Garment, filter and composite plants move single pieces of cloth, fibre mat and open foam by robot. These goods leak too much air for suction cups. The plants need a four-needle pneumatic gripper that holds a piece by its fibres, lets go cleanly, and does not reach far into the layer below. Stack height varies, so the gripping face must give way on landing, come back by itself in any attitude, and not turn about the approach axis. The air carries lint.

The maker is a machine shop for robot tooling. New dedicated tooling is limited to €5,000 in all. One fitter builds each gripper with hand tools, with no alignment by feel.

| Item | Target or limit |
|---|---|
| Volume | 600 a year |
| Factory cost | €200 |
| Needle thrust | 90 N in all at 6 bar |
| Air supply | 3 to 7 bar |
| Needle stroke | set by hand from 0 to 10 mm, and locked |
| Points | at most 4 mm beyond the gripping face; fully below it when released |
| Payload | 0.5 kg |
| Give on landing | at least 45 mm, with at most 50 N on the goods |
| Play at the gripping face | at most 1 mm each way |
| Knocks | 150 N sideways at the gripping face; 7 N m of twist about the approach axis |
| Lift-off speed | 0.5 m/s |
| Size, any position, without air fittings | 220 mm long, 170 mm wide, 30 mm deep |
| Mass | 350 g |
| Robot side | 20 mm split clamp, at least 60 mm of plain length to grip |
| Air side | M5 fittings, all reached from one side |
| Sensing | must accept 4 mm round cylinder switches |

---

## Holding the top layer only

A needle pushed straight down holds by friction alone. A slanted one hooks under the fibres. With 9 mm of needle outside the face, a slope of 30° to the face reaches 4.5 mm deep, over the 4 mm limit. A slope of 20° reaches 9 × sin 20° = 3.1 mm, and 15° only 2.3 mm. I take 20°.

Two needles slope left and two slope right, so their sideways pushes cancel. Their lines are staggered, 10.2 and 7.5 mm either side of the middle, so the pairs pass each other.

## Choosing the layout

| Question | Option | At the brief's limits | Result |
|---|---|---|---|
| Needle direction | All one way | 90 × cos 20° = 85 N pushes the cloth aside | Rejected |
| | Opposed pairs | Side forces cancel | Chosen |
| Drive | One central cylinder with levers | A 38 mm barrel and its 10 mm of rod travel in line make 198 mm into 246 mm | Rejected |
| | Two cylinders behind the needles | The moving crosshead lies between barrel and body, so each barrel needs a bridge | Rejected |
| | Two cylinders folded under the needles | Barrels bolt straight to the body; the piston pulls with its smaller face | Chosen |
| Keeping the head straight | Guide rod beside the stem | Stands where the user's clamp must grip | Rejected |
| | Grooves in the stem, keys in its bush | Stays inside the 20 mm shank | Chosen |

Drawing a rod in pushes its needles out. The right and left slides use the same pieces, turned half round, which also serves the cost aim.

## Force budget of one slide

Each slide must give 45 N. A catalogue cylinder with 12 mm bore and 6 mm rod pulls 0.6 × π/4 × (12² − 6²) = 51 N. I estimate 7 N for the seals, then a fifth to a quarter of the rest for friction, because the needles sit 17.8 mm off the rod axis. That leaves 33 to 35 N.

A 13.5 mm bore with a 5.96 mm rod pulls 69 N and leaves about 47 to 50 N. A 16 mm bore with its wider cover seat would reach the mounting screws' counterbores in a 25 mm square barrel. So I make the cylinder.

The brass rod cover and an acetal ring on the piston guide the rod. The needles, in reamed body bores, keep the carrier from turning. They have 0.07 mm of play each way once the bores are coated. A pilot on the barrel locates the cylinder, so nothing is aligned by feel.

An M5 screw in each carrier meets the barrel and sets the stroke. At zero stroke an 18 mm screw still has 2.5 mm in its lock nut; a 16 mm screw would have 0.5 mm.

## Landing and coming back

The head rides on a 15 mm stem with 50 mm of travel. Its spring is inside, because open coils outside would catch lint. It gives 20 N with the stem out and 43 N with it in.

Held level, head and load put about 67 N in total on the two guides. At a friction of 0.2 that is 13 N of drag, below the 20 N preload.

The needles push the head back with 90 × sin 20° = 31 N, which the spring matches at half travel. At 7 bar about 110 N makes that 38 N, so the robot should land at least 38 mm deep. A 31 N preload at the same spring rate would end at 54 N, over the limit.

A bronze bush at the shank's mouth and a bronze nut on the stem's tail span 26 mm with the stem out and 76 mm with it in. With the stem out, a 150 N side push bends it at the bush: 150 × 113 mm / 247 mm³ = 69 MPa. For 7 N m of twist the two keys see 7,000 / (22 mm² × 7 mm) = 45 MPa.

At lift-off a polyurethane ring between nut and bush takes the jerk. I estimate 250 N and size the path for 400 N. The bush's rim bears on a shoulder in the shank at 400 / 14.6 mm² = 27 MPa.

## Making 600 a year

Casting or moulding tools would use up the tooling money. The barrel is the exception: four undercut switch slots on each of 1,200 barrels cost a cutter pass apiece, while one small extrusion die forms them all.

| Pieces | Material | Process and what it asks |
|---|---|---|
| Shank, stem | 7075-T6 | Turned, hard anodised; stem also milled. Stronger alloy for thin walls |
| Body | 6061-T6 | Milled, then tilted to each flank; hard anodised |
| Contact plate, carriers | 6061-T6 | Milled, anodised |
| Collar, end plug, pistons | 6061-T6 | Turned; plug socket broached |
| Barrels | 6063-T6 | Extruded, sawn, bored, ported, anodised |
| Guide bush, tail nut | Phosphor bronze | Turned; one broach leaves both keys |
| Rod covers | Brass C360 | Turned |
| Rods | Stainless 303 | Turned, ground centreless |
| Needles | Stainless 420 | Pointed, hardened, ground |
| Spring guide, wear rings | Acetal | Turned; rings split |
| Spring | Stainless 304 | Coiled |
| Buffer | TPU | Cut from tube |

Seals, bumpers, magnets, circlips, washers, screws and nuts are bought.

## Air and switches

Four M5 ports face the same side. The outer ports drive the needles out and the inner ports withdraw them. The user joins like ports and leaves slack in the tubes for the 50 mm of travel. Each piston carries a ring magnet for switches in the barrel's slots. There are no cables on the gripper itself.

## Building and servicing

1. Press the bush into the shank from the rear and the collar onto its neck.
2. Enter the stem from the front. Add buffer, tail nut, spring, and the plug with its spring guide from the rear.
3. Screw the plate to the body and bolt on both finished cylinders.
4. Clamp the needles in the carriers, feed them into their guides, and screw each carrier to its rod.
5. Set and lock the stop screws.
6. Seat the head on the stem and tighten one M6 screw through the centre hole to 8 N m.

To change a needle, loosen its set screw and draw it out through the gripping face. The stem comes apart from the plug end; the collar stays on.

## Check against the brief

| Target | Verdict |
|---|---|
| 600 a year | Not shown: one extrusion die, the rest machined, coiled, cut from tube or bought; shop hours per gripper have to be worked out |
| €200 | Not costed; shared left and right pieces and the extruded barrel serve it; pieces and fitting time must be priced before release |
| €5,000 tooling | Not costed; one die and the broaches are the main items, and need quotes |
| One fitter, hand tools | To be tested; pilots and seats locate the pieces |
| 90 N | To be tested; estimate 93 to 99 N |
| 3 to 7 bar | To be tested at 3 bar; at 7 bar the thinnest wall round the cover's seat sees about 4 MPa |
| Stroke 0 to 10 mm | Met; at zero stroke the lock nut holds on 2.5 mm of screw |
| Points | Met: 3.2 mm out at the tip's edge; 0.24 mm under the face when released |
| 0.5 kg | To be tested, with clean release and reach into the layer below; it depends on the goods |
| Give and push | Give met: 50 mm. Push not shown: even in a slow landing, 43 N from the spring and about 3 N from the head's own weight leave 4 N of the 50 N for spring tolerance and guide friction, which must be worked out |
| Return in any attitude | To be tested, with lint |
| Play | Met by calculation: (0.035 + 0.075) × 113 / 26 + 0.035 = about 0.5 mm each way, stem out |
| Side knock | Met by calculation: stem 69 MPa; shank 70 MPa with the clamp's edge 40 mm behind its front shoulder; 7075-T6 yields at about 500 MPa |
| Twist | To be tested: the keys see 45 MPa, but the bush's press fit (estimate 14 N m) and the joint between stem and body must hold too |
| 0.5 m/s lift-off | To be tested |
| Size | Met: 198 × 153 × 25 mm, needles out for length and withdrawn for width |
| Mass | To be weighed; the pieces add up to about 306 g, over the 274 g of another maker's gripper with the same ratings, but under the limit |
| Clamp | Met: 19.95 mm diameter before the coat, 74 mm plain, 65 mm of it clear of the bush |
| M5 fittings, switches | Met: four M5 ports on one side; 4.2 mm slots for 4 mm switches |

Three weak spots stay open. The stem has no wiper against lint; the collar must be redrawn to hold one. Only a press fit of 0.01 to 0.05 mm holds the collar, so both faces are gauged on every piece; its grip at 0.01 mm is still to be calculated. A shallow landing lets the needles push the head back. At 7 bar that leaves 12 mm of travel for varying stacks: I must ask the buyer if this is enough, or else find a softer spring with more preload.

design.py (build123d, millimetres) builds the pieces and their assembly, and ends with product, the parts list, where each made piece names the folder of its shop programs. Its other words: bodies: what moves as one, the first standing still; joins: how the copies of a body hold; joints: a tree, each at 0 in the pose drawn; after: joints that move first; holds_by: the pair that keeps a setting, or hand, or load; flexible: thin and springy; stops: copies that meet at the end of a range; springs: their two ends; order: each copy with the way it comes from, and how far; show: about six seconds of the product at work; stands: false if it is held, hung or bolted down; mounted: what a wall, door or bench holds; part_of: the larger machine; carries: the load of its use; yearly: how many are made in a year; spec: the ratings, loads, sizes and flows of such a product; drives: what moves each axis; tools: tool points with their payload; tolerances: datums, sizes and fits that matter, by piece.

FILE: design.py
"""Four-needle pneumatic gripper on a sprung, non-rotating stem."""
from math import cos, pi, radians, sin, sqrt, tan

from build123d import *


EDGE = 0.3  # edge break and lead-in
LEAD_IN = 0.5
PITCH = {3: 0.5, 4: 0.7, 5: 0.8, 6: 1}  # ISO metric coarse
FINE_PITCH, FINE_RELIEF = 0.75, 1.5  # on the tail nut and the end plug
DRILL_POINT = 140
M3_CLEAR, M6_CLEAR = 3.4, 6.6
M3_MOUTH, M5_MOUTH = 3.6, 5.5  # countersinks of the tapped holes that are in view

# Shank, collar and end plug
SHANK_D = 19.95  # 20 0/-0.05 after hard anodising, for a 20 mm end-of-arm clamp
SHANK_L = 75
COLLAR_L = 8
COLLAR_HOLE = 15.4
COLLAR_BORE, COLLAR_DEPTH = 18.2, 7.2
NECK_D, NECK_L = COLLAR_BORE + 0.03, 7.1  # a light press fit: the collar stays on for good and carries nothing
PLUG_THREAD, PLUG_L, PLUG_RIM_D, PLUG_RIM, PLUG_KEY = 18, 5.5, 19.3, 1, 6  # M18 x 0.75; the stem is serviced from this end
SHANK_BORE, SHANK_THREAD = PLUG_THREAD - FINE_PITCH, PLUG_L + 2 * FINE_PITCH
PAD_D, PAD_T, PAD_SEAT = 13.9, 2, 14  # the spring guide's flange is the spring's seat and the stem's end stop
SEAT_Z = 6

# Stem
TRAVEL = 50
STEM_D = 14.92  # 14.96 after hard anodising
STEM_OUT = 62
BODY_Z = SHANK_L + COLLAR_L + STEM_OUT
STEM_Z = SEAT_Z + TRAVEL
STEM_L = BODY_Z - STEM_Z
SHOULDER_D, SHOULDER_L = 16.5, 7
GROOVE_W, GROOVE_DEPTH, GROOVE_GAP = 2.5, 1, 2  # a second groove, on the far side
GROOVE_TURN = -135
GROOVE_END = STEM_L - SHOULDER_L - GROOVE_GAP - GROOVE_W / 2  # the centre of its round end
GROOVE_FLARE = 1  # length of the lead-in for the keys
TAIL_THREAD, TAIL_L, TAIL_RELIEF_D = 12, 5, 11  # M12 x 0.75
TANG_W, TANG_L, TANG_R, TANG_H, TANG_PLAY = 10, 14, 3, 8, 0.1  # centres and clocks the head; the coats take two thirds of the play
HEAD_SCREW_L, HEAD_SCREW_Z, STEM_THREAD = 20, 16, 13.5  # M6
POCKET_D, POCKET_DEPTH = 9.4, 77
VENT_D, VENT_AT = 1.5, 74  # the shank breathes through the floor of the far groove
SPRING_D, SPRING_WIRE, SPRING_COILS, SPRING_FREE = 9, 1.1, 56, 170  # 20 N fitted, 31 N at half travel (the needles' reaction), 43 N compressed
SPRING_L = TRAVEL + POCKET_DEPTH
GUIDE_D, GUIDE_L = 6, 54

# The stem's guides, both greased: the tail nut runs in the shank and the stem in the bush, over 26 mm when it is out and 76 when it is in
TAIL_NUT_D, TAIL_NUT_L, TAIL_NUT_SEAT = SHANK_BORE - 0.15, 6.5, 15  # it runs free where the user's clamp squeezes the shank
TAIL_SLOT_W, TAIL_SLOT_DEPTH = 2, 1.2  # for a forked driver
BUFFER_BORE, BUFFER_D, BUFFER_L = 14.5, 16.1, 4  # pull-out stop, stretched onto the stem: head and load, 0.77 kg at 0.5 m/s, press it 1 mm with 250 N
BUSH_Z = STEM_Z + TAIL_NUT_L + BUFFER_L
BUSH_L = SHANK_L + NECK_L - BUSH_Z
BUSH_BORE, BUSH_SEAT = 15.06, 16.6  # the bore closes to 15.03 when the bush is pressed in
BUSH_D = BUSH_SEAT + 0.04  # the press fit holds 14 N m, and 30 with retaining compound
BUSH_RIM_D, BUSH_RIM = SHANK_BORE - 0.1, 1.2  # hands the pull to the shank's shoulder
KEY_W, KEY_IN_R = GROOVE_W - 0.1, 6.6  # two keys, in one piece with the bush, take only twist: 60 MPa at a knock of 9 N m

# Body and contact plate; "out" runs along a cylinder and "up" across it, both from the middle of the foot
ANGLE = 20
HEAD_W, HEAD_D, HEAD_H = 30, 25, 50
PLATE_T, PLATE_R = 3.5, 1
BODY_H = HEAD_H - PLATE_T
FLANK_OUT, LEDGE_UP, ROD_UP = 2, 13.5, 26.5
CENTRE_HOLE = 11
FOOT_HOLES, FOOT_HOLE_Z = 22, 5  # M5
CENTRE_DEPTH, TANG_ROOM = BODY_H - HEAD_SCREW_Z, TANG_H + LEAD_IN  # of the centre hole and of the tang's socket
PLATE_SCREWS = [(10.5, -2.5), (-10.5, 2.5)]
PLATE_SCREW_HEAD, PLATE_SCREW_RIM, PLATE_SCREW_L = 5.6, 0.35, 8  # DIN 965 M3, head 1.65 high
PLATE_SINK, PLATE_SINK_RIM = 6, 0.3  # the heads lie 0.15 under the face
PLATE_THREAD, FLANK_THREAD = 5.5, 7.5

# Needles
NEEDLE_D, NEEDLE_POINT, NEEDLE_TIP = 1.98, 8, 0.2
NEEDLE_L, NEEDLE_HELD = 56, 10  # it stands on the floor of its bore; the point goes from 1 mm inside its exit to 9 mm outside
NEEDLE_TAIL, NEEDLE_DRILL, NEEDLE_REAMED = 1, 1.9, NEEDLE_HELD - 0.5  # the tail's taper clears the unreamed end of the bore
NEEDLE_UP = 17.8  # from the rod's axis
NEEDLE_Y = (10.2, -7.5)  # staggered, so that the two pairs pass each other
NEEDLE_BORE, NEEDLE_GUIDE, NEEDLE_EXIT = 2, 2.15, 2.3  # in the carrier, the body (reamed, then hard anodised) and the plate
NEEDLE_SCREW_IN, NEEDLE_SCREW_L = 5.5, 4  # M3

# Cylinder; lengths run from the barrel's closed end, with the rod drawn in
STROKE = 10
BARREL_W, BARREL_L, BARREL_R = 25, 38, 3.5
RAIL_OUT, RAIL_W, RAIL_TIP_R = 13.8, 2, 0.4  # switch rail on two opposite corners
C_SLOT_D, C_SLOT_MOUTH, C_SLOT_OUT = 4.2, 3.2, 10.8  # either side of it a 4 mm C-slot, for round cylinder switches such as SMC D-M9N
PORTS_AT = (6.5, 28)  # M5 x 0.8 pneumatic ports to ISO 16030, with 5 mm of full thread
BORE, BORE_FLOOR = 13.5, 3  # sized to give the rated force at 6 bar after friction
BORE_MOUTH, BORE_MOUTH_AT, BORE_MOUTH_L = 14, 25.2, 1  # the piston seal passes the outer port untouched, then meets its lead-in
PILOT_D, PILOT_L, PILOT_SEAT = 7.94, 2, 8  # once coated it sets the rod within 0.02, where the needles have 0.07 each way
BOLT_AT, BOLT_HOLE, BOLT_SINK, BOLT_SEAT, BOLT_L = 8.3, 3.6, 6, 13.5, 20  # M3
COVER_BORE, COVER_SEAT, CLIP_AT = 15, 31, 35.5
CLIP_GROOVE_D, CLIP_GROOVE_W, CLIP_T = 15.7, 1.1, 1  # DIN 472 15 x 1
COVER_LEAD = 1  # the groove's inner flank slopes, and leads the cover's O-ring into its bore
BUMPER_D, BUMPER_T = 9, 1
PISTON_AT = BORE_FLOOR + BUMPER_T
PISTON_D, PISTON_NOSE, PISTON_L = BORE - 0.3, 4.4, 8  # the seal stays clear of the inner port
PISTON_GROOVE_D, PISTON_GROOVE_W, PISTON_RING, PISTON_CORD = 10.82, 2, 10.7, 1.5  # greased O-ring JIS S11.2, squeezed 10%
PISTON_GROOVE_Z = (PISTON_NOSE + PISTON_L) / 2
HUB_D, HUB_L, PISTON_THREAD = 6.9, 4.2, 7.8
WEAR_BORE, WEAR_D, WEAR_L, WEAR_GAP = HUB_D + 0.03, BORE - 0.07, 2, 1  # split, so that it stays free when warm
MAGNET_BORE, MAGNET_D, MAGNET_L = 7, 12, 2
WASHER_BORE, WASHER_D, WASHER_T = 4.3, 9, 0.8  # ISO 7089 M4
ROD_BORE, ROD_D, ROD_OUT, ROD_FLATS, ROD_FLAT_L = 6, 5.96, 2, 5, 3.5
ROD_AT = PISTON_AT + PISTON_L + HUB_L + WASHER_T
ROD_L = BARREL_L + ROD_OUT - ROD_AT
STUD_L, STUD_RELIEF, STUD_RELIEF_D, ROD_THREAD = 7.5, 1.4, 3, 7.5  # M4 and M3
STUD_PILOT_D, STUD_PILOT = 4.2, 0.6  # centres the washer
COVER_AT = ROD_AT + BUMPER_T + STROKE
COVER_D, COVER_NOSE_D = COVER_BORE - 0.05, 10
COVER_GROOVE_D, COVER_GROOVE_W, COVER_GROOVE_AT, COVER_CORD = 13.5, 1.4, 33, 1  # O-ring 13.5 x 1, squeezed 25%
SEAL_D, SEAL_L, SEAL_GROOVE_W, SEAL_AT = 9, 2.2, 2.5, 32.2  # its lips are squeezed 16%

# Carrier; from the rod's axis at the inner face of the leg
CARRIER_L, CARRIER_T, LEG_T = 33, 10, 5
CARRIER_TOP = NEEDLE_UP + CARRIER_T / 2
CARRIER_UNDER = CARRIER_TOP - CARRIER_T
COVE_R, COVE_BLEND, LEG_ROOT_R, NOSE_EDGE = 5.5, 1.5, 0.5, 0.6
REBATE_H, REBATE_W, REBATE_GAP, REBATE_R, REBATE_BLEND = 3, 2.5, 5, 3, 2.5  # clears a switch on the rail
LEG_HOLE_D, LEG_HOLE_AT = 5.5, 8.8  # one for a switch's lead
ROD_SEAT_D, ROD_SEAT = 6, 1.5
CARRIER_SCREW_HEAD, CARRIER_SCREW_L, CARRIER_SINK = 6.72, 10, 6.9  # ISO 10642 M3
HOLLOW_L, HOLLOW_W, HOLLOW_DEPTH, HOLLOW_R, HOLLOW_AT = 22, 13, 7.5, 3.5, (-14, sum(NEEDLE_Y) / 2)
STOP_UP, STOP_L, NUT_AF, NUT_T = 8, 18, 8, 4
LEG_GAP = ROD_OUT - ROD_SEAT
SHORT = (2, 3.6)  # as set, the right and the left stop screw take this much off the stroke; backed out, they give all of it

ON = (Align.CENTER, Align.CENTER, Align.MIN)
UNDER = (Align.CENTER, Align.CENTER, Align.MAX)
HALF_TURN = (0, 180)


def slanted(out, up):
    """x and z in the body of a point given along and across the right cylinder."""
    a = radians(ANGLE)
    return out * cos(a) + up * sin(a), up * cos(a) - out * sin(a)


def along_slide(turn, out, y, up):
    """A place in the body whose z runs outward along the right (0) or left (180) cylinder."""
    x, z = slanted(out, up)
    return Rot(0, 0, turn) * Location((x, y, z), (0, 90 + ANGLE, 0))


def turned(points):
    """The half section (radius, z) of a round piece."""
    with BuildSketch(Plane.XZ) as section:
        Polygon(*points, align=None)
    return section.sketch


def drilled(d, depth):
    """The room that a drill leaves under z = 0."""
    point = d / 2 / tan(radians(DRILL_POINT / 2))
    with BuildPart() as room:
        revolve(turned([(0, 0), (0, -depth - point), (d / 2, -depth), (d / 2, 0)]), Axis.Z)
    return room.part


def pilot_seat(d, depth):
    """The room of a flat-bottomed seat under z = 0, with its lead-in."""
    with BuildPart() as room:
        revolve(turned([(0, 0), (0, -depth), (d / 2, -depth), (d / 2, -EDGE), (d / 2 + EDGE, 0)]), Axis.Z)
    return room.part


def tap_drill_depth(d, depth):
    return depth + 2 * PITCH[d]


def tapped(d, depth):
    """The room of a blind tapped hole under z = 0."""
    with BuildPart() as room:
        add(drilled(d - PITCH[d], tap_drill_depth(d, depth)))
        Cylinder(d / 2, depth, align=UNDER)
    return room.part


def make_shank():
    r, bore, seat, thread, top = SHANK_D / 2, SHANK_BORE / 2, BUSH_SEAT / 2, PLUG_THREAD / 2, SHANK_L + NECK_L
    with BuildPart() as shank:
        revolve(turned([
            (thread, PLUG_RIM), (r - EDGE, PLUG_RIM), (r, PLUG_RIM + EDGE), (r, SHANK_L), (NECK_D / 2, SHANK_L),
            (NECK_D / 2, top - LEAD_IN), (NECK_D / 2 - EDGE, top), (seat, top),
            (seat, BUSH_Z + BUSH_RIM), (bore, BUSH_Z + BUSH_RIM), (bore, SHANK_THREAD), (thread, SHANK_THREAD)]), Axis.Z)
    return shank.part


def make_end_plug():
    rim, thread, root, seat, start = PLUG_RIM_D / 2, PLUG_THREAD / 2, PLUG_THREAD / 2 - LEAD_IN, PAD_SEAT / 2, PLUG_RIM + FINE_RELIEF
    with BuildPart() as plug:
        revolve(turned([
            (0, 0), (rim - EDGE, 0), (rim, EDGE), (rim, PLUG_RIM), (root, PLUG_RIM), (root, start), (thread, start), (thread, PLUG_L - LEAD_IN), (root, PLUG_L),
            (seat + EDGE, PLUG_L), (seat, PLUG_L - EDGE), (seat, SEAT_Z - PAD_T), (0, SEAT_Z - PAD_T)]), Axis.Z)
        with Locations((0, 0, PLUG_L)):
            add(hex_socket(PLUG_KEY, PLUG_L), mode=Mode.SUBTRACT)
    return plug.part


def make_collar():
    r = SHANK_D / 2
    with BuildPart() as collar:
        revolve(turned([
            (COLLAR_BORE / 2 + EDGE, 0), (r, 0), (r, COLLAR_L - EDGE), (r - EDGE, COLLAR_L), (COLLAR_HOLE / 2 + EDGE, COLLAR_L),
            (COLLAR_HOLE / 2, COLLAR_L - EDGE), (COLLAR_HOLE / 2, COLLAR_DEPTH), (COLLAR_BORE / 2, COLLAR_DEPTH), (COLLAR_BORE / 2, LEAD_IN)]), Axis.Z)
    return collar.part


def bush_opening():
    """The way through the guide bush: round, but for its two keys."""
    with BuildSketch() as opening:
        Circle(BUSH_BORE / 2)
        with PolarLocations(KEY_IN_R, 2):
            Rectangle(BUSH_BORE, KEY_W, align=(Align.MIN, Align.CENTER), mode=Mode.SUBTRACT)
    return opening.sketch


def make_guide_bush():
    r, rim, mouth = BUSH_D / 2, BUSH_RIM_D / 2, BUSH_BORE / 2 + EDGE
    with BuildPart() as bush:
        revolve(turned([(0, 0), (rim, 0), (rim, BUSH_RIM), (r, BUSH_RIM), (r, BUSH_L - LEAD_IN), (r - EDGE / 2, BUSH_L), (0, BUSH_L)]), Axis.Z)
        extrude(bush_opening(), BUSH_L, mode=Mode.SUBTRACT)
        revolve(turned([(0, BUSH_L), (0, BUSH_L - mouth), (mouth, BUSH_L)]), Axis.Z, mode=Mode.SUBTRACT)
    return bush.part


def make_tail_nut():
    r, seat, thread = TAIL_NUT_D / 2, TAIL_NUT_SEAT / 2, TAIL_THREAD / 2
    with BuildPart() as nut:
        revolve(turned([
            (thread, 0), (r - EDGE, 0), (r, EDGE), (r, TAIL_NUT_L - EDGE), (r - EDGE, TAIL_NUT_L),
            (seat + EDGE / 2, TAIL_NUT_L), (seat, TAIL_NUT_L - EDGE / 2), (seat, TAIL_L), (thread, TAIL_L)]), Axis.Z)
        Box(2 * TAIL_NUT_D, TAIL_SLOT_W, TAIL_SLOT_DEPTH, align=ON, mode=Mode.SUBTRACT)
    return nut.part


def make_buffer():
    return make_ring(BUFFER_BORE, BUFFER_D, BUFFER_L)


def make_spring():
    return make_ring(SPRING_D - 2 * SPRING_WIRE, SPRING_D, SPRING_L)


def make_spring_guide():
    r, pad = GUIDE_D / 2, PAD_D / 2
    with BuildPart() as guide:
        revolve(turned([
            (0, -PAD_T), (pad - EDGE, -PAD_T), (pad, EDGE - PAD_T), (pad, 0), (r, 0),
            (r, GUIDE_L - 4 * LEAD_IN), (r - 2 * LEAD_IN, GUIDE_L), (0, GUIDE_L)]), Axis.Z)
    return guide.part


def make_stem():
    r, thread, relief, pocket, shoulder = STEM_D / 2, TAIL_THREAD / 2, TAIL_RELIEF_D / 2, POCKET_D / 2, SHOULDER_D / 2
    step, run_out, flank = STEM_L - SHOULDER_L, TAIL_L - FINE_RELIEF, GROOVE_W / 2
    with BuildPart() as stem:
        revolve(turned([
            (pocket + EDGE, 0), (relief, 0), (thread, thread - relief), (thread, run_out), (relief, run_out), (relief, TAIL_L), (r - EDGE, TAIL_L), (r, TAIL_L + EDGE),
            (r, step), (shoulder - EDGE, step), (shoulder, step + EDGE), (shoulder, STEM_L), (0, STEM_L), (0, POCKET_DEPTH), (pocket, POCKET_DEPTH), (pocket, EDGE)]), Axis.Z)
        with BuildSketch(Plane.XY.offset(STEM_L)):
            RectangleRounded(TANG_W - TANG_PLAY, TANG_L - TANG_PLAY, TANG_R, rotation=-GROOVE_TURN)
        extrude(amount=TANG_H)
        chamfer(stem.edges().group_by(Axis.Z)[-1], LEAD_IN)
        with Locations((0, 0, STEM_L + TANG_H)):
            add(tapped(6, STEM_THREAD), mode=Mode.SUBTRACT)
        for side in (Plane.YZ, Plane.YZ.rotated((0, 0, 180))):
            with BuildSketch(side.offset(r)):
                with Locations((0, (TAIL_L + GROOVE_END) / 2)):
                    SlotCenterToCenter(GROOVE_END - TAIL_L, GROOVE_W, rotation=90)
                Polygon((-flank - EDGE, TAIL_L), (flank + EDGE, TAIL_L), (flank, TAIL_L + GROOVE_FLARE), (-flank, TAIL_L + GROOVE_FLARE), align=None)
            extrude(amount=-GROOVE_DEPTH, mode=Mode.SUBTRACT)
        with Locations(Location((-r, 0, VENT_AT), (0, -90, 0))):
            Cylinder(VENT_D / 2, r, align=UNDER, mode=Mode.SUBTRACT)
    return stem.part


def body_outline():
    """The right half of the body's outline (x, z), from the foot up."""
    a, half = radians(ANGLE), HEAD_W / 2
    foot = (LEDGE_UP - half * sin(a)) / cos(a)
    knee = (half * cos(a) - FLANK_OUT) / sin(a)
    return [(half, 0), (half, foot), slanted(FLANK_OUT, LEDGE_UP), (half, knee), (half, BODY_H)]


def needle_ways():
    """Where each of the four needles crosses the plane of its flank."""
    return [along_slide(turn, FLANK_OUT, y, ROD_UP + NEEDLE_UP) for turn in HALF_TURN for y in NEEDLE_Y]


def make_body():
    right = body_outline()
    with BuildPart() as body:
        with BuildSketch(Plane.XZ):
            Polygon(*right, *[(-x, z) for x, z in reversed(right)], align=None)
        extrude(amount=HEAD_D / 2, both=True)
        sides = body.faces().filter_by(Axis.Y)
        chamfer([e for e in sides.edges() if e.center().Z < BODY_H - EDGE], EDGE)
        with Locations((0, 0, BODY_H)):
            CounterSinkHole(CENTRE_HOLE / 2, CENTRE_HOLE / 2 + LEAD_IN, CENTRE_DEPTH, counter_sink_angle=90)
            Hole(M6_CLEAR / 2)
        with BuildSketch():  # the tang's socket
            RectangleRounded(TANG_W, TANG_L, TANG_R)
        extrude(amount=TANG_ROOM, mode=Mode.SUBTRACT)
        chamfer(body.faces().sort_by(Axis.Z)[0].inner_wires()[0].edges(), EDGE)
        with Locations(Plane.XZ.offset(HEAD_D / 2), Plane.XZ.rotated((0, 0, 180)).offset(HEAD_D / 2)):
            with Locations((FOOT_HOLES / 2, FOOT_HOLE_Z), (-FOOT_HOLES / 2, FOOT_HOLE_Z)):
                CounterSinkHole(5 / 2, M5_MOUTH / 2, HEAD_D / 2, counter_sink_angle=90)
        with Locations(*[(x, y, BODY_H) for x, y in PLATE_SCREWS]):
            add(tapped(3, PLATE_THREAD), mode=Mode.SUBTRACT)
        with Locations(*[along_slide(turn, FLANK_OUT, k, ROD_UP + k) for turn in HALF_TURN for k in (BOLT_AT, -BOLT_AT)]):
            add(tapped(3, FLANK_THREAD), mode=Mode.SUBTRACT)
        with Locations(*[along_slide(turn, FLANK_OUT, 0, ROD_UP) for turn in HALF_TURN]):
            add(pilot_seat(PILOT_SEAT, PILOT_L + EDGE), mode=Mode.SUBTRACT)
        with Locations(*needle_ways()):
            Cylinder(NEEDLE_GUIDE / 2, NEEDLE_L, mode=Mode.SUBTRACT)
    return body.part


def make_contact_plate():
    with BuildPart() as plate:
        with BuildSketch():
            RectangleRounded(HEAD_W, HEAD_D, PLATE_R)
        extrude(amount=PLATE_T)
        with Locations((0, 0, PLATE_T)):
            Hole(CENTRE_HOLE / 2)
        chamfer(plate.edges().group_by(Axis.Z)[-1], EDGE)
        with Locations(*[(x, y, PLATE_T - PLATE_SINK_RIM) for x, y in PLATE_SCREWS]):
            CounterSinkHole(M3_CLEAR / 2, PLATE_SINK / 2, counter_sink_angle=90)
            Cylinder(PLATE_SINK / 2, PLATE_SINK_RIM, align=ON, mode=Mode.SUBTRACT)
        with Locations(*[Pos(0, 0, -BODY_H) * way for way in needle_ways()]):
            Cylinder(NEEDLE_EXIT / 2, 2 * NEEDLE_L, mode=Mode.SUBTRACT)
    return plate.part


def barrel_section():
    """The extruded profile: two round corners with screw holes, two with a switch rail."""
    with BuildSketch() as section:
        Rectangle(BARREL_W, BARREL_W)
        fillet([v for v in section.vertices() if v.X * v.Y < 0], BARREL_R)
        with PolarLocations(RAIL_OUT, 2, start_angle=45):
            Rectangle(BARREL_W, BARREL_W, align=(Align.MIN, Align.CENTER), mode=Mode.SUBTRACT)
        with PolarLocations(C_SLOT_OUT, 2, start_angle=45):
            with GridLocations(0, RAIL_W + C_SLOT_MOUTH, 1, 2):
                Circle(C_SLOT_D / 2, mode=Mode.SUBTRACT)
                Rectangle(BARREL_W, C_SLOT_MOUTH, align=(Align.MIN, Align.CENTER), mode=Mode.SUBTRACT)
        fillet([v for v in section.vertices() if abs(v.X + v.Y) / sqrt(2) > C_SLOT_OUT + 1], RAIL_TIP_R)
        with Locations((BOLT_AT, -BOLT_AT), (-BOLT_AT, BOLT_AT)):
            Circle(BOLT_HOLE / 2, mode=Mode.SUBTRACT)
    return section.sketch


def make_barrel():
    r, seat, groove, pilot = BORE / 2, COVER_BORE / 2, CLIP_GROOVE_D / 2, PILOT_D / 2
    with BuildPart() as barrel:
        extrude(barrel_section(), BARREL_L)
        revolve(turned([(0, 0), (0, -PILOT_L), (pilot - EDGE, -PILOT_L), (pilot, EDGE - PILOT_L), (pilot, 0)]), Axis.Z)
        revolve(turned([
            (0, BORE_FLOOR), (r, BORE_FLOOR), (r, BORE_MOUTH_AT - BORE_MOUTH_L), (BORE_MOUTH / 2, BORE_MOUTH_AT), (BORE_MOUTH / 2, COVER_SEAT),
            (seat, COVER_SEAT), (seat, CLIP_AT - COVER_LEAD), (groove, CLIP_AT),
            (groove, CLIP_AT + CLIP_GROOVE_W), (seat, CLIP_AT + CLIP_GROOVE_W), (seat, BARREL_L - LEAD_IN), (seat + EDGE, BARREL_L), (0, BARREL_L)]), Axis.Z, mode=Mode.SUBTRACT)
        with Locations((BOLT_AT, -BOLT_AT, BOLT_SEAT), (-BOLT_AT, BOLT_AT, BOLT_SEAT)):
            Cylinder(BOLT_SINK / 2, BARREL_L - BOLT_SEAT, align=ON, mode=Mode.SUBTRACT)
        with Locations(Plane.XZ.offset(BARREL_W / 2)):
            with Locations(*[(0, at) for at in PORTS_AT]):
                CounterSinkHole(5 / 2, M5_MOUTH / 2, BARREL_W / 2, counter_sink_angle=90)
    return barrel.part


def make_piston():
    r, nose, root, hub, boss = PISTON_D / 2, BUMPER_D / 2, PISTON_GROOVE_D / 2, HUB_D / 2, ROD_D / 2
    low, high, top = PISTON_GROOVE_Z - PISTON_GROOVE_W / 2, PISTON_GROOVE_Z + PISTON_GROOVE_W / 2, PISTON_L + HUB_L
    with BuildPart() as piston:
        revolve(turned([
            (0, -BUMPER_T / 2), (boss, -BUMPER_T / 2), (boss, 0), (nose, 0), (nose, PISTON_NOSE), (r - EDGE, PISTON_NOSE), (r, PISTON_NOSE + EDGE),
            (r, low), (root, low), (root, high), (r, high), (r, PISTON_L), (hub, PISTON_L), (hub, top - EDGE), (hub - EDGE, top), (0, top)]), Axis.Z)
        with Locations((0, 0, top)):
            add(tapped(4, PISTON_THREAD), mode=Mode.SUBTRACT)
    return piston.part


def make_wear_ring():
    r, bore = WEAR_D / 2, WEAR_BORE / 2
    with BuildPart() as ring:
        revolve(turned([(bore + EDGE, 0), (r - EDGE, 0), (r, EDGE), (r, WEAR_L), (bore, WEAR_L), (bore, EDGE)]), Axis.Z)
        Box(WEAR_D, WEAR_GAP, WEAR_L, align=(Align.MIN, Align.CENTER, Align.MIN), mode=Mode.SUBTRACT)
    return ring.part


def make_rod():
    r, stud, relief, pilot, start = ROD_D / 2, 4 / 2, STUD_RELIEF_D / 2, STUD_PILOT_D / 2, -STUD_PILOT - STUD_RELIEF
    with BuildPart() as rod:
        revolve(turned([
            (0, -STUD_L), (stud - LEAD_IN, -STUD_L), (stud, LEAD_IN - STUD_L), (stud, start), (relief, start), (relief, -STUD_PILOT),
            (pilot, -STUD_PILOT), (pilot, 0), (r, 0), (r, ROD_L - EDGE), (r - EDGE, ROD_L), (0, ROD_L)]), Axis.Z)
        with Locations((0, 0, ROD_L)):
            add(tapped(3, ROD_THREAD), mode=Mode.SUBTRACT)
            with GridLocations(0, ROD_FLATS + ROD_D, 1, 2):
                Box(ROD_D, ROD_D, ROD_FLAT_L, align=UNDER, mode=Mode.SUBTRACT)
    return rod.part


def make_rod_cover():
    r, bore, nose, root, seal = COVER_D / 2, ROD_BORE / 2, COVER_NOSE_D / 2, COVER_GROOVE_D / 2, SEAL_D / 2
    seat, top, lip = COVER_SEAT - COVER_AT, CLIP_AT - COVER_AT, SEAL_AT - COVER_AT
    low, high = (COVER_GROOVE_AT - COVER_AT + k * COVER_GROOVE_W / 2 for k in (-1, 1))
    with BuildPart() as cover:
        revolve(turned([
            (bore + EDGE, 0), (nose - EDGE, 0), (nose, EDGE), (nose, seat), (r - EDGE / 2, seat), (r, seat + EDGE), (r, low), (root, low), (root, high), (r, high),
            (r, top), (bore, top), (bore, lip + SEAL_GROOVE_W), (seal, lip + SEAL_GROOVE_W), (seal, lip), (bore, lip), (bore, EDGE)]), Axis.Z)
    return cover.part


def carrier_outline():
    """The carrier from the side: a slab, a leg, and a cove between them."""
    inner, bottom = LEG_T - CARRIER_L, STOP_UP - HEAD_D / 2
    with BuildSketch() as outline:
        Polygon((inner, CARRIER_UNDER), (0, CARRIER_UNDER), (0, bottom), (LEG_T, bottom), (LEG_T, CARRIER_TOP), (inner, CARRIER_TOP), align=None)
        with Locations((LEG_T, CARRIER_TOP)):
            Circle(COVE_R, mode=Mode.SUBTRACT)
        fillet([v for v in outline.vertices() if v.Y > CARRIER_UNDER + 1 and v.X > inner + 1], COVE_BLEND)
        fillet(outline.vertices().sort_by_distance((0, CARRIER_UNDER, 0))[0], LEG_ROOT_R)
        chamfer(outline.vertices().group_by(Axis.X)[0], NOSE_EDGE)
    return outline.sketch


def make_carrier():
    inner, half = LEG_T - CARRIER_L, HEAD_D / 2
    with BuildPart() as carrier:
        with BuildSketch(Plane.XZ):
            add(carrier_outline())
        extrude(amount=half, both=True)
        chamfer(carrier.faces().filter_by(Axis.Y).edges(), EDGE)
        with BuildSketch(Plane.YZ):  # the leg's round end
            with Locations((0, STOP_UP)):
                Rectangle(2 * HEAD_D, HEAD_D, align=(Align.CENTER, Align.MAX))
                Circle(half, mode=Mode.SUBTRACT)
        extrude(amount=LEG_T, mode=Mode.SUBTRACT)
        with BuildSketch(Plane.XY.offset(CARRIER_UNDER)):
            with Locations((-REBATE_GAP, REBATE_W - half)):
                RectangleRounded(CARRIER_L, HEAD_D, REBATE_R, align=(Align.MAX, Align.MAX))
            with Locations((inner + REBATE_BLEND, REBATE_W + REBATE_BLEND - half)):
                Rectangle(REBATE_BLEND, REBATE_BLEND, align=(Align.MAX, Align.MAX))
                Circle(REBATE_BLEND, mode=Mode.SUBTRACT)
        extrude(amount=REBATE_H, mode=Mode.SUBTRACT)
        with BuildSketch(Plane.XY.offset(CARRIER_UNDER)):
            with Locations(HOLLOW_AT):
                RectangleRounded(HOLLOW_L, HOLLOW_W, HOLLOW_R)
        extrude(amount=HOLLOW_DEPTH, mode=Mode.SUBTRACT)
        with Locations(Plane.YZ.offset(LEG_T)):
            CounterSinkHole(M3_CLEAR / 2, CARRIER_SINK / 2, LEG_T, counter_sink_angle=90)
            with Locations((0, STOP_UP)):
                Hole(5 / 2, LEG_T)
            with Locations((LEG_HOLE_AT, LEG_HOLE_AT), (-LEG_HOLE_AT, LEG_HOLE_AT)):
                Hole(LEG_HOLE_D / 2, LEG_T)
        with Locations(Rot(0, -90, 0)):
            add(pilot_seat(ROD_SEAT_D, ROD_SEAT), mode=Mode.SUBTRACT)
        with Locations(*[Location((inner, y, NEEDLE_UP), (0, -90, 0)) for y in NEEDLE_Y]):
            add(pilot_seat(NEEDLE_BORE, NEEDLE_REAMED), mode=Mode.SUBTRACT)
            Cylinder(NEEDLE_DRILL / 2, NEEDLE_HELD, align=UNDER, mode=Mode.SUBTRACT)
        with Locations(*[(inner + NEEDLE_SCREW_IN, y, CARRIER_TOP) for y in NEEDLE_Y]):
            add(tapped(3, CARRIER_T / 2), mode=Mode.SUBTRACT)
            Cone(3 / 2, M3_MOUTH / 2, (M3_MOUTH - 3) / 2, align=UNDER, mode=Mode.SUBTRACT)
    return carrier.part


def make_needle():
    r = NEEDLE_D / 2
    with BuildPart() as needle:
        revolve(turned([(0, 0), (NEEDLE_TIP / 2, 0), (r, NEEDLE_POINT), (r, NEEDLE_L - NEEDLE_TAIL), (r - EDGE, NEEDLE_L), (0, NEEDLE_L)]), Axis.Z)
    return needle.part


# Bought parts

def make_ring(bore, d, length):
    with BuildPart() as ring:
        Cylinder(d / 2, length, align=ON)
        Hole(bore / 2)
    return ring.part


def make_o_ring(bore, cord):
    with BuildPart() as ring:
        Torus((bore + cord) / 2, cord / 2)
    return ring.part


def make_rod_seal():  # a U-cup as moulded, lips toward the air
    inside, outside, flare, lip = ROD_BORE / 2, SEAL_D / 2, 0.15, 0.5
    with BuildPart() as seal:
        revolve(turned([
            (inside - flare, 0), (inside - flare + lip, 0), ((inside + outside) / 2, SEAL_L / 2), (outside + flare - lip, 0), (outside + flare, 0),
            (outside, SEAL_L), (inside, SEAL_L)]), Axis.Z)
    return seal.part


def make_circlip():  # DIN 472
    r, band, lug, gap = CLIP_GROOVE_D / 2, 1.9, 1.7, 40
    with BuildPart() as clip:
        with BuildSketch():
            Circle(r)
            Circle(r - band, mode=Mode.SUBTRACT)
            Polygon((0, 0), (2 * r, -2 * r * tan(radians(gap / 2))), (2 * r, 2 * r * tan(radians(gap / 2))), align=None, mode=Mode.SUBTRACT)
            with PolarLocations(r - band, 2, start_angle=-gap, angular_range=2 * gap, endpoint=True):
                Circle(lug)
                Circle(lug / 2, mode=Mode.SUBTRACT)
        extrude(amount=CLIP_T)
    return clip.part


def hex_socket(across, depth):
    with BuildPart() as socket:
        with BuildSketch():
            RegularPolygon(across / 2, 6, major_radius=False)
        extrude(amount=-depth)
    return socket.part


def make_set_screw(d, length, key):  # ISO 4026
    r, point = d / 2, 0.12 * d
    with BuildPart() as screw:
        revolve(turned([(0, 0), (0, -length), (r - point, -length), (r, point - length), (r, -EDGE), (r - EDGE, 0)]), Axis.Z)
        add(hex_socket(key, d / 2), mode=Mode.SUBTRACT)
    return screw.part


def cap_screw(d, length, head_d, key):
    """An ISO 4762 screw, whose head is as high as its thread is wide."""
    r, head = d / 2, head_d / 2
    with BuildPart() as screw:
        revolve(turned([(0, -length), (r - EDGE, -length), (r, EDGE - length), (r, 0), (head, 0), (head, d - EDGE), (head - EDGE, d), (0, d)]), Axis.Z)
        with Locations((0, 0, d)):
            add(hex_socket(key, d / 2), mode=Mode.SUBTRACT)
    return screw.part


def make_barrel_screw():
    return cap_screw(3, BOLT_L, 5.5, 2.5)


def make_head_screw():
    return cap_screw(6, HEAD_SCREW_L, 10, 5)


def sunk_screw(head, length, rim=0):
    """The half section of a countersunk M3 screw."""
    r, edge = 3 / 2, [(head / 2, -rim)] if rim else []
    return turned([(0, 0), (0, -length), (r - EDGE, -length), (r, EDGE - length), (r, r - head / 2 - rim), *edge, (head / 2, 0)])


def make_carrier_screw():  # ISO 10642 M3
    with BuildPart() as screw:
        revolve(sunk_screw(CARRIER_SCREW_HEAD, CARRIER_SCREW_L), Axis.Z)
        add(hex_socket(2, 1.3), mode=Mode.SUBTRACT)
    return screw.part


def make_plate_screw():  # DIN 965 M3, cross recess H1
    span, wing, depth = 3.2, 0.7, 1.8
    with BuildPart() as screw:
        revolve(sunk_screw(PLATE_SCREW_HEAD, PLATE_SCREW_L, PLATE_SCREW_RIM), Axis.Z)
        for plane in (Plane.XZ, Plane.YZ):
            with BuildSketch(plane):
                Polygon((-span / 2, 0), (-wing / 2, -depth), (wing / 2, -depth), (span / 2, 0), align=None)
            extrude(amount=wing / 2, both=True, mode=Mode.SUBTRACT)
        Cone(wing / 2, span / 4, depth, align=UNDER, mode=Mode.SUBTRACT)
    return screw.part


def make_lock_nut():  # DIN 934 M5
    flat, corner = NUT_AF / 2, NUT_AF / sqrt(3)
    with BuildPart() as nut:
        with BuildSketch():
            RegularPolygon(corner, 6)
        extrude(amount=NUT_T)
        revolve(turned([(5 / 2, 0), (flat - 0.1, 0), (corner + 0.1, LEAD_IN), (corner + 0.1, NUT_T - LEAD_IN), (flat - 0.1, NUT_T), (5 / 2, NUT_T)]), Axis.Z, mode=Mode.INTERSECT)
    return nut.part

if __name__ == "__main__":
    head = Pos(0, 0, BODY_Z)
    keyway = Rot(0, 0, GROOVE_TURN)
    # right, then left: z runs out along the rod
    barrels = [head * along_slide(turn, FLANK_OUT, 0, ROD_UP) for turn in HALF_TURN]
    slides = [place * Pos(0, 0, short) for place, short in zip(barrels, SHORT)]
    # x runs out along the rod, z toward the needles
    legs = [slide * Pos(0, 0, BARREL_L + LEG_GAP) * Rot(0, -90, 0) for slide in slides]
    outward = Rot(0, 90, 0)
    inner = LEG_T - CARRIER_L
    needle_tip = inner + NEEDLE_HELD - NEEDLE_L
    plate_screw_z = HEAD_H - PLATE_SINK_RIM - (PLATE_SINK - PLATE_SCREW_HEAD) / 2 + PLATE_SCREW_RIM
    carrier_screw_x = LEG_T - (CARRIER_SINK - CARRIER_SCREW_HEAD) / 2
    hub_at = PISTON_AT + PISTON_L

    barrel, rod, piston, cover, carrier, needle = make_barrel(), make_rod(), make_piston(), make_rod_cover(), make_carrier(), make_needle()
    wear_ring, rod_seal, circlip, nut = make_wear_ring(), make_rod_seal(), make_circlip(), make_lock_nut()
    magnet, washer, bumper = make_ring(MAGNET_BORE, MAGNET_D, MAGNET_L), make_ring(WASHER_BORE, WASHER_D, WASHER_T), make_ring(ROD_BORE, BUMPER_D, BUMPER_T)
    piston_seal, cover_seal = make_o_ring(PISTON_RING, PISTON_CORD), make_o_ring(COVER_GROOVE_D, COVER_CORD)
    plate_screw, barrel_screw, carrier_screw = make_plate_screw(), make_barrel_screw(), make_carrier_screw()
    needle_screw, stop_screw = make_set_screw(3, NEEDLE_SCREW_L, 1.5), make_set_screw(5, STOP_L, 2.5)

    assembly = Compound(children=[
        Pos(0, 0, 0) * make_shank(),  # Shank-1
        Pos(0, 0, SHANK_L) * make_collar(),  # Collar-1
        keyway * Pos(0, 0, BUSH_Z) * make_guide_bush(),  # Guide bush-1
        Pos(0, 0, 0) * make_end_plug(),  # End plug-1
        Pos(0, 0, SEAT_Z) * make_spring_guide(),  # Spring guide-1
        Pos(0, 0, SEAT_Z) * make_spring(),  # Spring-1
        keyway * Pos(0, 0, STEM_Z) * make_stem(),  # Stem-1
        Pos(0, 0, STEM_Z + TAIL_NUT_L) * make_buffer(),  # Buffer-1
        Pos(0, 0, STEM_Z) * make_tail_nut(),  # Tail nut-1
        head * make_body(),  # Body-1
        head * Pos(0, 0, HEAD_SCREW_Z) * make_head_screw(),  # Head screw-1
        head * Pos(0, 0, BODY_H) * make_contact_plate(),  # Contact plate-1
        *[head * Pos(x, y, plate_screw_z) * plate_screw for x, y in PLATE_SCREWS],  # Plate screw
        *[place * Rot(0, 0, turn) * barrel for place, turn in zip(barrels, HALF_TURN)],  # Barrel
        *[place * Pos(-k, k, BOLT_SEAT) * barrel_screw for place in barrels for k in (BOLT_AT, -BOLT_AT)],  # Barrel screw
        *[place * Pos(0, 0, COVER_AT) * cover for place in barrels],  # Rod cover
        *[place * Pos(0, 0, COVER_GROOVE_AT) * cover_seal for place in barrels],  # Cover seal
        *[place * Pos(0, 0, SEAL_AT + SEAL_GROOVE_W - SEAL_L) * rod_seal for place in barrels],  # Rod seal
        *[place * Pos(0, 0, CLIP_AT) * circlip for place in barrels],  # Circlip
        *[slide * Pos(0, 0, PISTON_AT) * piston for slide in slides],  # Piston
        *[slide * Pos(0, 0, PISTON_AT + PISTON_GROOVE_Z) * piston_seal for slide in slides],  # Piston seal
        *[slide * Pos(0, 0, hub_at) * wear_ring for slide in slides],  # Wear ring
        *[slide * Pos(0, 0, hub_at + WEAR_L) * magnet for slide in slides],  # Magnet
        *[slide * Pos(0, 0, hub_at + HUB_L) * washer for slide in slides],  # Washer
        *[slide * Pos(0, 0, at) * bumper for slide in slides for at in (BORE_FLOOR, ROD_AT)],  # Bumper
        *[slide * Pos(0, 0, ROD_AT) * rod for slide in slides],  # Rod
        *[leg * carrier for leg in legs],  # Carrier
        *[leg * Pos(carrier_screw_x, 0, 0) * outward * carrier_screw for leg in legs],  # Carrier screw
        *[leg * Pos(needle_tip, y, NEEDLE_UP) * outward * needle for leg in legs for y in NEEDLE_Y],  # Needle
        *[leg * Pos(inner + NEEDLE_SCREW_IN, y, NEEDLE_UP + NEEDLE_D / 2 + NEEDLE_SCREW_L) * needle_screw for leg in legs for y in NEEDLE_Y],  # Needle screw
        *[leg * Pos(STOP_L - LEG_GAP - short, 0, STOP_UP) * outward * stop_screw for leg, short in zip(legs, SHORT)],  # Stop screw
        *[leg * Pos(LEG_T, 0, STOP_UP) * outward * nut for leg in legs],  # Lock nut
    ])


ALUMINIUM, STRONG_ALUMINIUM = "aluminium 6061-T6", "aluminium 7075-T6"  # the second for the thin walls of shank and stem
BRONZE, ACETAL = "phosphor bronze", "acetal (POM)"
BAR, MOST_BAR, AIR_WAY = 6, 7, 1.5  # rated and highest supply, and the clear bore that it needs; it works from 3 bar
# Air, with no electrics: the outer ports draw the rods in and spread the needles, the inner ports withdraw them.
# Each ring face pulls 69 N at 6 bar; seals and guides leave 45 to 50 N of it while the points are out, for a rating of 90 N in all.
RING_FORCE = BAR / 10 * pi / 4 * (BORE ** 2 - ROD_D ** 2)
NEEDLE_FORCE, NEEDLE_PEAK, NEEDLE_SPEED = 45, 55, 300  # rated, at 7 bar, and throttled by the user's valve
PAYLOAD_KG = 0.5
SIDES = list(zip(("right", "left"), (1, 2), HALF_TURN, SHORT))  # name, copy, turn about the stem, stroke left to go in


def spot(turn, at, y=0, up=0):
    """A point of the product, given from the closed end of a barrel."""
    return list((Pos(0, 0, BODY_Z) * along_slide(turn, FLANK_OUT + at, y, ROD_UP + up)).position)


def port(turn, at, radius):
    """A point on the axis of an air port; all four face the front."""
    return spot(turn, at, -radius * cos(radians(turn)))


def way(turn, out=1, up=0):
    """A direction of the product, given along and across a cylinder."""
    x, z = slanted(out, up)
    return [x * cos(radians(turn)), 0, z]


def thread(male, d, start, end, pitch=None):
    return {"male": male, "d": d, "pitch": pitch or PITCH[d], "from": [0, 0, start], "to": [0, 0, end]}


def one(n, *pieces):
    return [f"{piece}-{n}" for piece in pieces]


def two(n, *pieces):
    return [f"{piece}-{k}" for piece in pieces for k in (2 * n - 1, 2 * n)]


def put(copies, source, travel, **more):
    return {"put": copies if isinstance(copies, list) else [copies], "from": source, "travel": travel, **more}


def slide_steps(side, n, turn):
    """Building one cylinder, mounting it, and hanging its carrier on it."""
    out, back, top = way(turn), way(turn, -1), way(turn, 0, 1)
    rear_bumper, front_bumper = two(n, "Bumper")
    return [
        {"group": f"{side} cylinder", "steps": [
            {"put": one(n, "Barrel")},
            {"group": f"{side} piston", "steps": [
                {"put": one(n, "Piston")},
                put(one(n, "Piston seal"), back, 10), put(rear_bumper, back, 5), put(one(n, "Wear ring"), out, 10), put(one(n, "Magnet"), out, 10),
                put(one(n, "Washer"), out, 5), put(one(n, "Rod"), out, 12), put(front_bumper, out, 30)]},
            put(f"@{side} piston", out, 40),
            {"group": f"{side} cover", "steps": [{"put": one(n, "Rod cover")}, put(one(n, "Cover seal"), back, 8), put(one(n, "Rod seal"), out, 8)]},
            put(f"@{side} cover", out, 20),
            put(one(n, "Circlip"), out, 12)]},
        put(f"@{side} cylinder", out, 20),
        put(two(n, "Barrel screw"), out, 50),
        {"group": f"{side} carrier", "steps": [
            {"put": one(n, "Carrier")}, put(two(n, "Needle"), back, 15), put(two(n, "Needle screw"), top, 8)]},
        put(f"@{side} carrier", out, 45),
        put(one(n, "Carrier screw"), out, 15),
        put(one(n, "Stop screw"), out, 12),
        put(one(n, "Lock nut"), out, 12)]


UP, DOWN = [0, 0, 1], [0, 0, -1]


def screwed(mm):
    """The degrees that move a stop screw or its nut so far."""
    return 360 * mm / PITCH[5]


def needles_at(stroke):
    """Both slides, so far on their way from withdrawn to fully out."""
    return {f"{side} needles": STROKE - short - stroke for side, _, _, short in SIDES}


def stops_backed(share):
    """Both stop screws, from as set (0) to the full stroke (1), with their nuts against the carriers."""
    return {f"{side} {joint}": screwed(-share * short) for side, _, _, short in SIDES for joint in ("depth", "lock")}


product = {
    "name": "Four-needle pneumatic gripper on a sprung stem",
    "yearly": 600,
    "pieces": {
        "Shank": {"folder": "shank", "material": STRONG_ALUMINIUM, "finish": "#1e1e20 anodised aluminium", "threads": [thread(False, PLUG_THREAD, PLUG_RIM, SHANK_THREAD, FINE_PITCH)]},
        "Collar": {"folder": "collar", "material": ALUMINIUM, "finish": "#2452b8 anodised aluminium"},
        "Guide bush": {"folder": "guide_bush", "material": BRONZE, "finish": "bronze"},
        "End plug": {"folder": "end_plug", "material": ALUMINIUM, "finish": "#1e1e20 anodised aluminium", "threads": [thread(True, PLUG_THREAD, PLUG_RIM + FINE_RELIEF, PLUG_L, FINE_PITCH)]},
        "Spring": {"folder": "spring", "material": "stainless steel 304", "finish": "stainless steel"},
        "Spring guide": {"folder": "spring_guide", "material": ACETAL, "finish": "white plastic"},
        "Stem": {"folder": "stem", "material": STRONG_ALUMINIUM, "finish": "anodised aluminium",
                 "threads": [thread(True, TAIL_THREAD, 0, TAIL_L - FINE_RELIEF, FINE_PITCH), thread(False, 6, STEM_L + TANG_H, STEM_L + TANG_H - STEM_THREAD)]},
        "Buffer": {"folder": "buffer", "material": "TPU", "finish": "amber rubber"},  # 92 Shore A
        "Tail nut": {"folder": "tail_nut", "material": BRONZE, "finish": "bronze", "threads": [thread(False, TAIL_THREAD, 0, TAIL_L, FINE_PITCH)]},
        "Body": {"folder": "body", "material": ALUMINIUM, "finish": "anodised aluminium"},
        "Contact plate": {"folder": "contact_plate", "material": ALUMINIUM, "finish": "#e0e0de anodised aluminium"},
        "Barrel": {"folder": "barrel", "material": "aluminium 6063-T6", "finish": "anodised aluminium"},
        "Piston": {"folder": "piston", "material": ALUMINIUM, "finish": "aluminium", "threads": [thread(False, 4, PISTON_L + HUB_L, PISTON_L + HUB_L - PISTON_THREAD)]},
        "Wear ring": {"folder": "wear_ring", "material": ACETAL, "finish": "white plastic"},
        "Rod": {"folder": "rod", "material": "stainless steel 303", "finish": "stainless steel", "threads": [thread(True, 4, -STUD_PILOT - STUD_RELIEF, -STUD_L)]},
        "Rod cover": {"folder": "rod_cover", "material": "brass C360", "finish": "brass"},
        "Carrier": {"folder": "carrier", "material": ALUMINIUM, "finish": "anodised aluminium",
                    "threads": [{"male": False, "d": 5, "pitch": PITCH[5], "from": [0, 0, STOP_UP], "to": [LEG_T, 0, STOP_UP]}]},
        "Needle": {"folder": "needle", "material": "stainless steel 420", "finish": "polished stainless steel"},
        "Piston seal": {"bought": "ORING 10.7x1.5", "material": "rubber NBR"},
        "Cover seal": {"bought": "ORING 13.5x1", "material": "rubber NBR"},
        "Rod seal": {"bought": "NBR U-cup rod seal 6x9x2.2", "material": "rubber NBR", "finish": "green rubber", "grams": 0.1},
        "Bumper": {"bought": "NBR rubber washer 6x9x1", "material": "rubber NBR", "finish": "black rubber", "grams": 0.05},
        "Magnet": {"bought": "neodymium ring magnet 12x7x2", "material": "NdFeB", "finish": "nickel", "grams": 1.1},
        "Circlip": {"bought": "DIN 472 internal circlip 15x1", "material": "spring steel", "finish": "blackened steel", "grams": 0.55, "flexible": True},
        "Washer": {"bought": "ISO7089 M4"},
        "Plate screw": {"bought": "cross-recessed countersunk screw M3x8, DIN 965, A2", "material": "stainless steel 304", "finish": "stainless steel", "grams": 0.5,
                        "threads": [thread(True, 3, (3 - PLATE_SCREW_HEAD) / 2 - PLATE_SCREW_RIM, -PLATE_SCREW_L)]},
        "Barrel screw": {"bought": "ISO4762 M3x20"},
        "Carrier screw": {"bought": "ISO10642 M3x10"},
        "Needle screw": {"bought": "ISO4026 M3x4", "finish": "stainless steel"},
        "Head screw": {"bought": "ISO4762 M6x20"},
        "Stop screw": {"bought": "ISO4026 M5x18", "finish": "stainless steel"},  # a DIN 913 length
        "Lock nut": {"bought": "hexagon nut M5, DIN 934, A2", "material": "stainless steel 304", "finish": "stainless steel", "grams": 1.2, "threads": [thread(False, 5, 0, NUT_T)]},
    },
    "bodies": {
        "shank": one(1, "Shank", "Collar", "Guide bush", "End plug", "Spring guide", "Spring"),
        "head": one(1, "Stem", "Buffer", "Tail nut", "Body", "Head screw", "Contact plate")
                + two(1, "Plate screw", "Barrel", "Barrel screw", "Rod cover", "Cover seal", "Rod seal", "Circlip") + two(2, "Barrel screw"),
        **{f"{side} slide": one(n, "Rod", "Piston", "Piston seal", "Wear ring", "Magnet", "Washer", "Carrier", "Carrier screw") + two(n, "Bumper", "Needle", "Needle screw")
           for side, n, _, _ in SIDES},
        **{f"{side} stop screw": one(n, "Stop screw") for side, n, _, _ in SIDES},
        **{f"{side} lock nut": one(n, "Lock nut") for side, n, _, _ in SIDES},
    },
    "joins": [
        ["Collar-1", "Shank-1", "press"], ["Guide bush-1", "Shank-1", "press"],
        ["Bumper-1", "Piston-1", "glue"], ["Bumper-2", "Washer-1", "glue"], ["Bumper-3", "Piston-2", "glue"], ["Bumper-4", "Washer-2", "glue"],
    ],
    "tolerances": {  # the collar is held by its press fit alone, so both faces keep close to their sizes
        "Shank": {"features": [{"at": [NECK_D / 2, 0, SHANK_L + NECK_L / 2], "size": "js7"}]},
        "Collar": {"features": [{"at": [COLLAR_BORE / 2, 0, COLLAR_DEPTH / 2], "size": "JS7"}]},
    },
    "joints": [
        {"name": "stem", "type": "slide", "on": "shank", "moves": "head", "at": [0, 0, SHANK_L], "axis": DOWN, "range": [0, TRAVEL]},
        *[{"name": f"{side} needles", "type": "slide", "on": "head", "moves": f"{side} slide", "at": spot(turn, CLIP_AT), "axis": way(turn),
           "range": [-short, STROKE - short], "after": {f"{side} depth": screwed(-short)}} for side, _, turn, short in SIDES],
        *[{"name": f"{side} depth", "type": "screw", "on": f"{side} slide", "moves": f"{side} stop screw", "at": spot(turn, BARREL_L + LEG_GAP + short, up=STOP_UP), "axis": way(turn, -1),
           "pitch": PITCH[5], "range": [screwed(-short), screwed(STROKE - short)], "after": {f"{side} needles": STROKE - short, f"{side} lock": screwed(STROKE - short)},
           "holds_by": one(n, "Lock nut", "Carrier")} for side, n, turn, short in SIDES],
        *[{"name": f"{side} lock", "type": "screw", "on": f"{side} stop screw", "moves": f"{side} lock nut", "at": spot(turn, BARREL_L + LEG_GAP + LEG_T + short, up=STOP_UP), "axis": way(turn),
           "pitch": PITCH[5], "range": [screwed(-short), screwed(STROKE - short)], "after": {f"{side} depth": screwed(-short)},
           "holds_by": one(n, "Lock nut", "Carrier")} for side, n, turn, short in SIDES],
    ],
    "stops": [
        {"joint": "stem", "at": 0, "between": ["Buffer-1", "Guide bush-1"]},
        {"joint": "stem", "at": TRAVEL, "between": ["Tail nut-1", "Spring guide-1"]},
        *[{"joint": f"{side} needles", "at": -short, "between": one(n, "Stop screw", "Barrel")} for side, n, _, short in SIDES],
        *[{"joint": f"{side} needles", "at": STROKE - short, "between": [f"Bumper-{2 * n}", f"Rod cover-{n}"]} for side, n, _, short in SIDES],
    ],
    "springs": [{"copy": "Spring-1", "from": ["shank", [0, 0, SEAT_Z]], "to": ["head", [0, 0, SEAT_Z + SPRING_L]]}],
    "drives": [{"joint": f"{side} needles", "by": one(n, "Barrel", "Piston"), "rated": NEEDLE_FORCE, "peak": NEEDLE_PEAK, "speed": NEEDLE_SPEED} for side, n, _, _ in SIDES],
    "tools": [{"on": "Contact plate-1", "at": [0, 0, BODY_Z + HEAD_H], "payload_kg": PAYLOAD_KG}],
    "order": [
        {"put": ["Shank-1"]},
        put("Guide bush-1", DOWN, 85),
        put("Collar-1", UP, 12),
        put("Stem-1", UP, 32),
        put("Buffer-1", DOWN, 70),
        put("Tail nut-1", DOWN, 65),
        put("Spring-1", DOWN, 135),
        {"group": "plug", "steps": [{"put": ["End plug-1"]}, put("Spring guide-1", UP, 5)]},
        put("@plug", DOWN, 62),
        {"group": "head", "steps": [
            {"put": ["Body-1"]},
            put("Contact plate-1", UP, 10),
            put(two(1, "Plate screw"), UP, 12),
            *[step for side, n, turn, _ in SIDES for step in slide_steps(side, n, turn)]]},
        put("@head", UP, 12),
        put("Head screw-1", UP, 60),  # 8 N m, through the centre hole
    ],
    "show": [
        {"move": {**needles_at(0), **stops_backed(1)}, "seconds": 1},  # withdraw the needles and set the full stroke
        {"move": {"stem": TRAVEL}, "seconds": 1.3},  # land on the goods
        {"move": needles_at(STROKE), "seconds": 0.7},  # grip
        {"move": {"stem": 0}, "seconds": 1.3},  # lift
        {"move": needles_at(0), "seconds": 0.7},  # release
        {"move": {"right needles": 0, "left needles": 0, **stops_backed(0)}, "seconds": 1},
    ],
    "stands": False,
    "mounted": ["Shank-1"],
    "part_of": "robot end-of-arm tool",
    "carries": [{"on": ["Contact plate-1"], "newtons": 10 * PAYLOAD_KG, "way": UP}],  # at work it hangs face down
    "spec": {
        "grams": 274,
        "size": [134, HEAD_D, 197],
        "mates": [["Barrel-1", "M5"], ["Barrel-2", "M5"], ["Body-1", "M5"]],
        "work": [{"drive": f"{side} needles", "by": "fluid", "out": f"{side} needles", "travel": STROKE, "newtons": NEEDLE_FORCE, "rated": RING_FORCE} for side, _, _, _ in SIDES],
        "loads": [
            *[{"in": f"Barrel-{n}", "bar": MOST_BAR} for _, n, _, _ in SIDES],
            {"on": "Contact plate-1", "newtons": 150, "way": [1, 0, 0], "at": [0, 0, BODY_Z + HEAD_H]},  # a push from the side
            {"on": "Barrel-1", "newtons": 150, "way": [0, 1, 0], "at": port(0, BARREL_L, BARREL_W / 2)},  # the same on an arm, which twists the stem
            {"on": "Body-1", "newtons": 400, "way": UP, "at": [0, 0, BODY_Z + BODY_H]},  # the jerk as the robot lifts off at 0.5 m/s, with a margin on the buffer's 250 N
        ],
        "flows": [{"of": "air", "bar": BAR, "bore": AIR_WAY, "in": port(turn, at, BARREL_W / 2 - 1), "out": port(turn, at, BORE / 2 - 0.5)} for _, _, turn, _ in SIDES for at in PORTS_AT],
    },
}
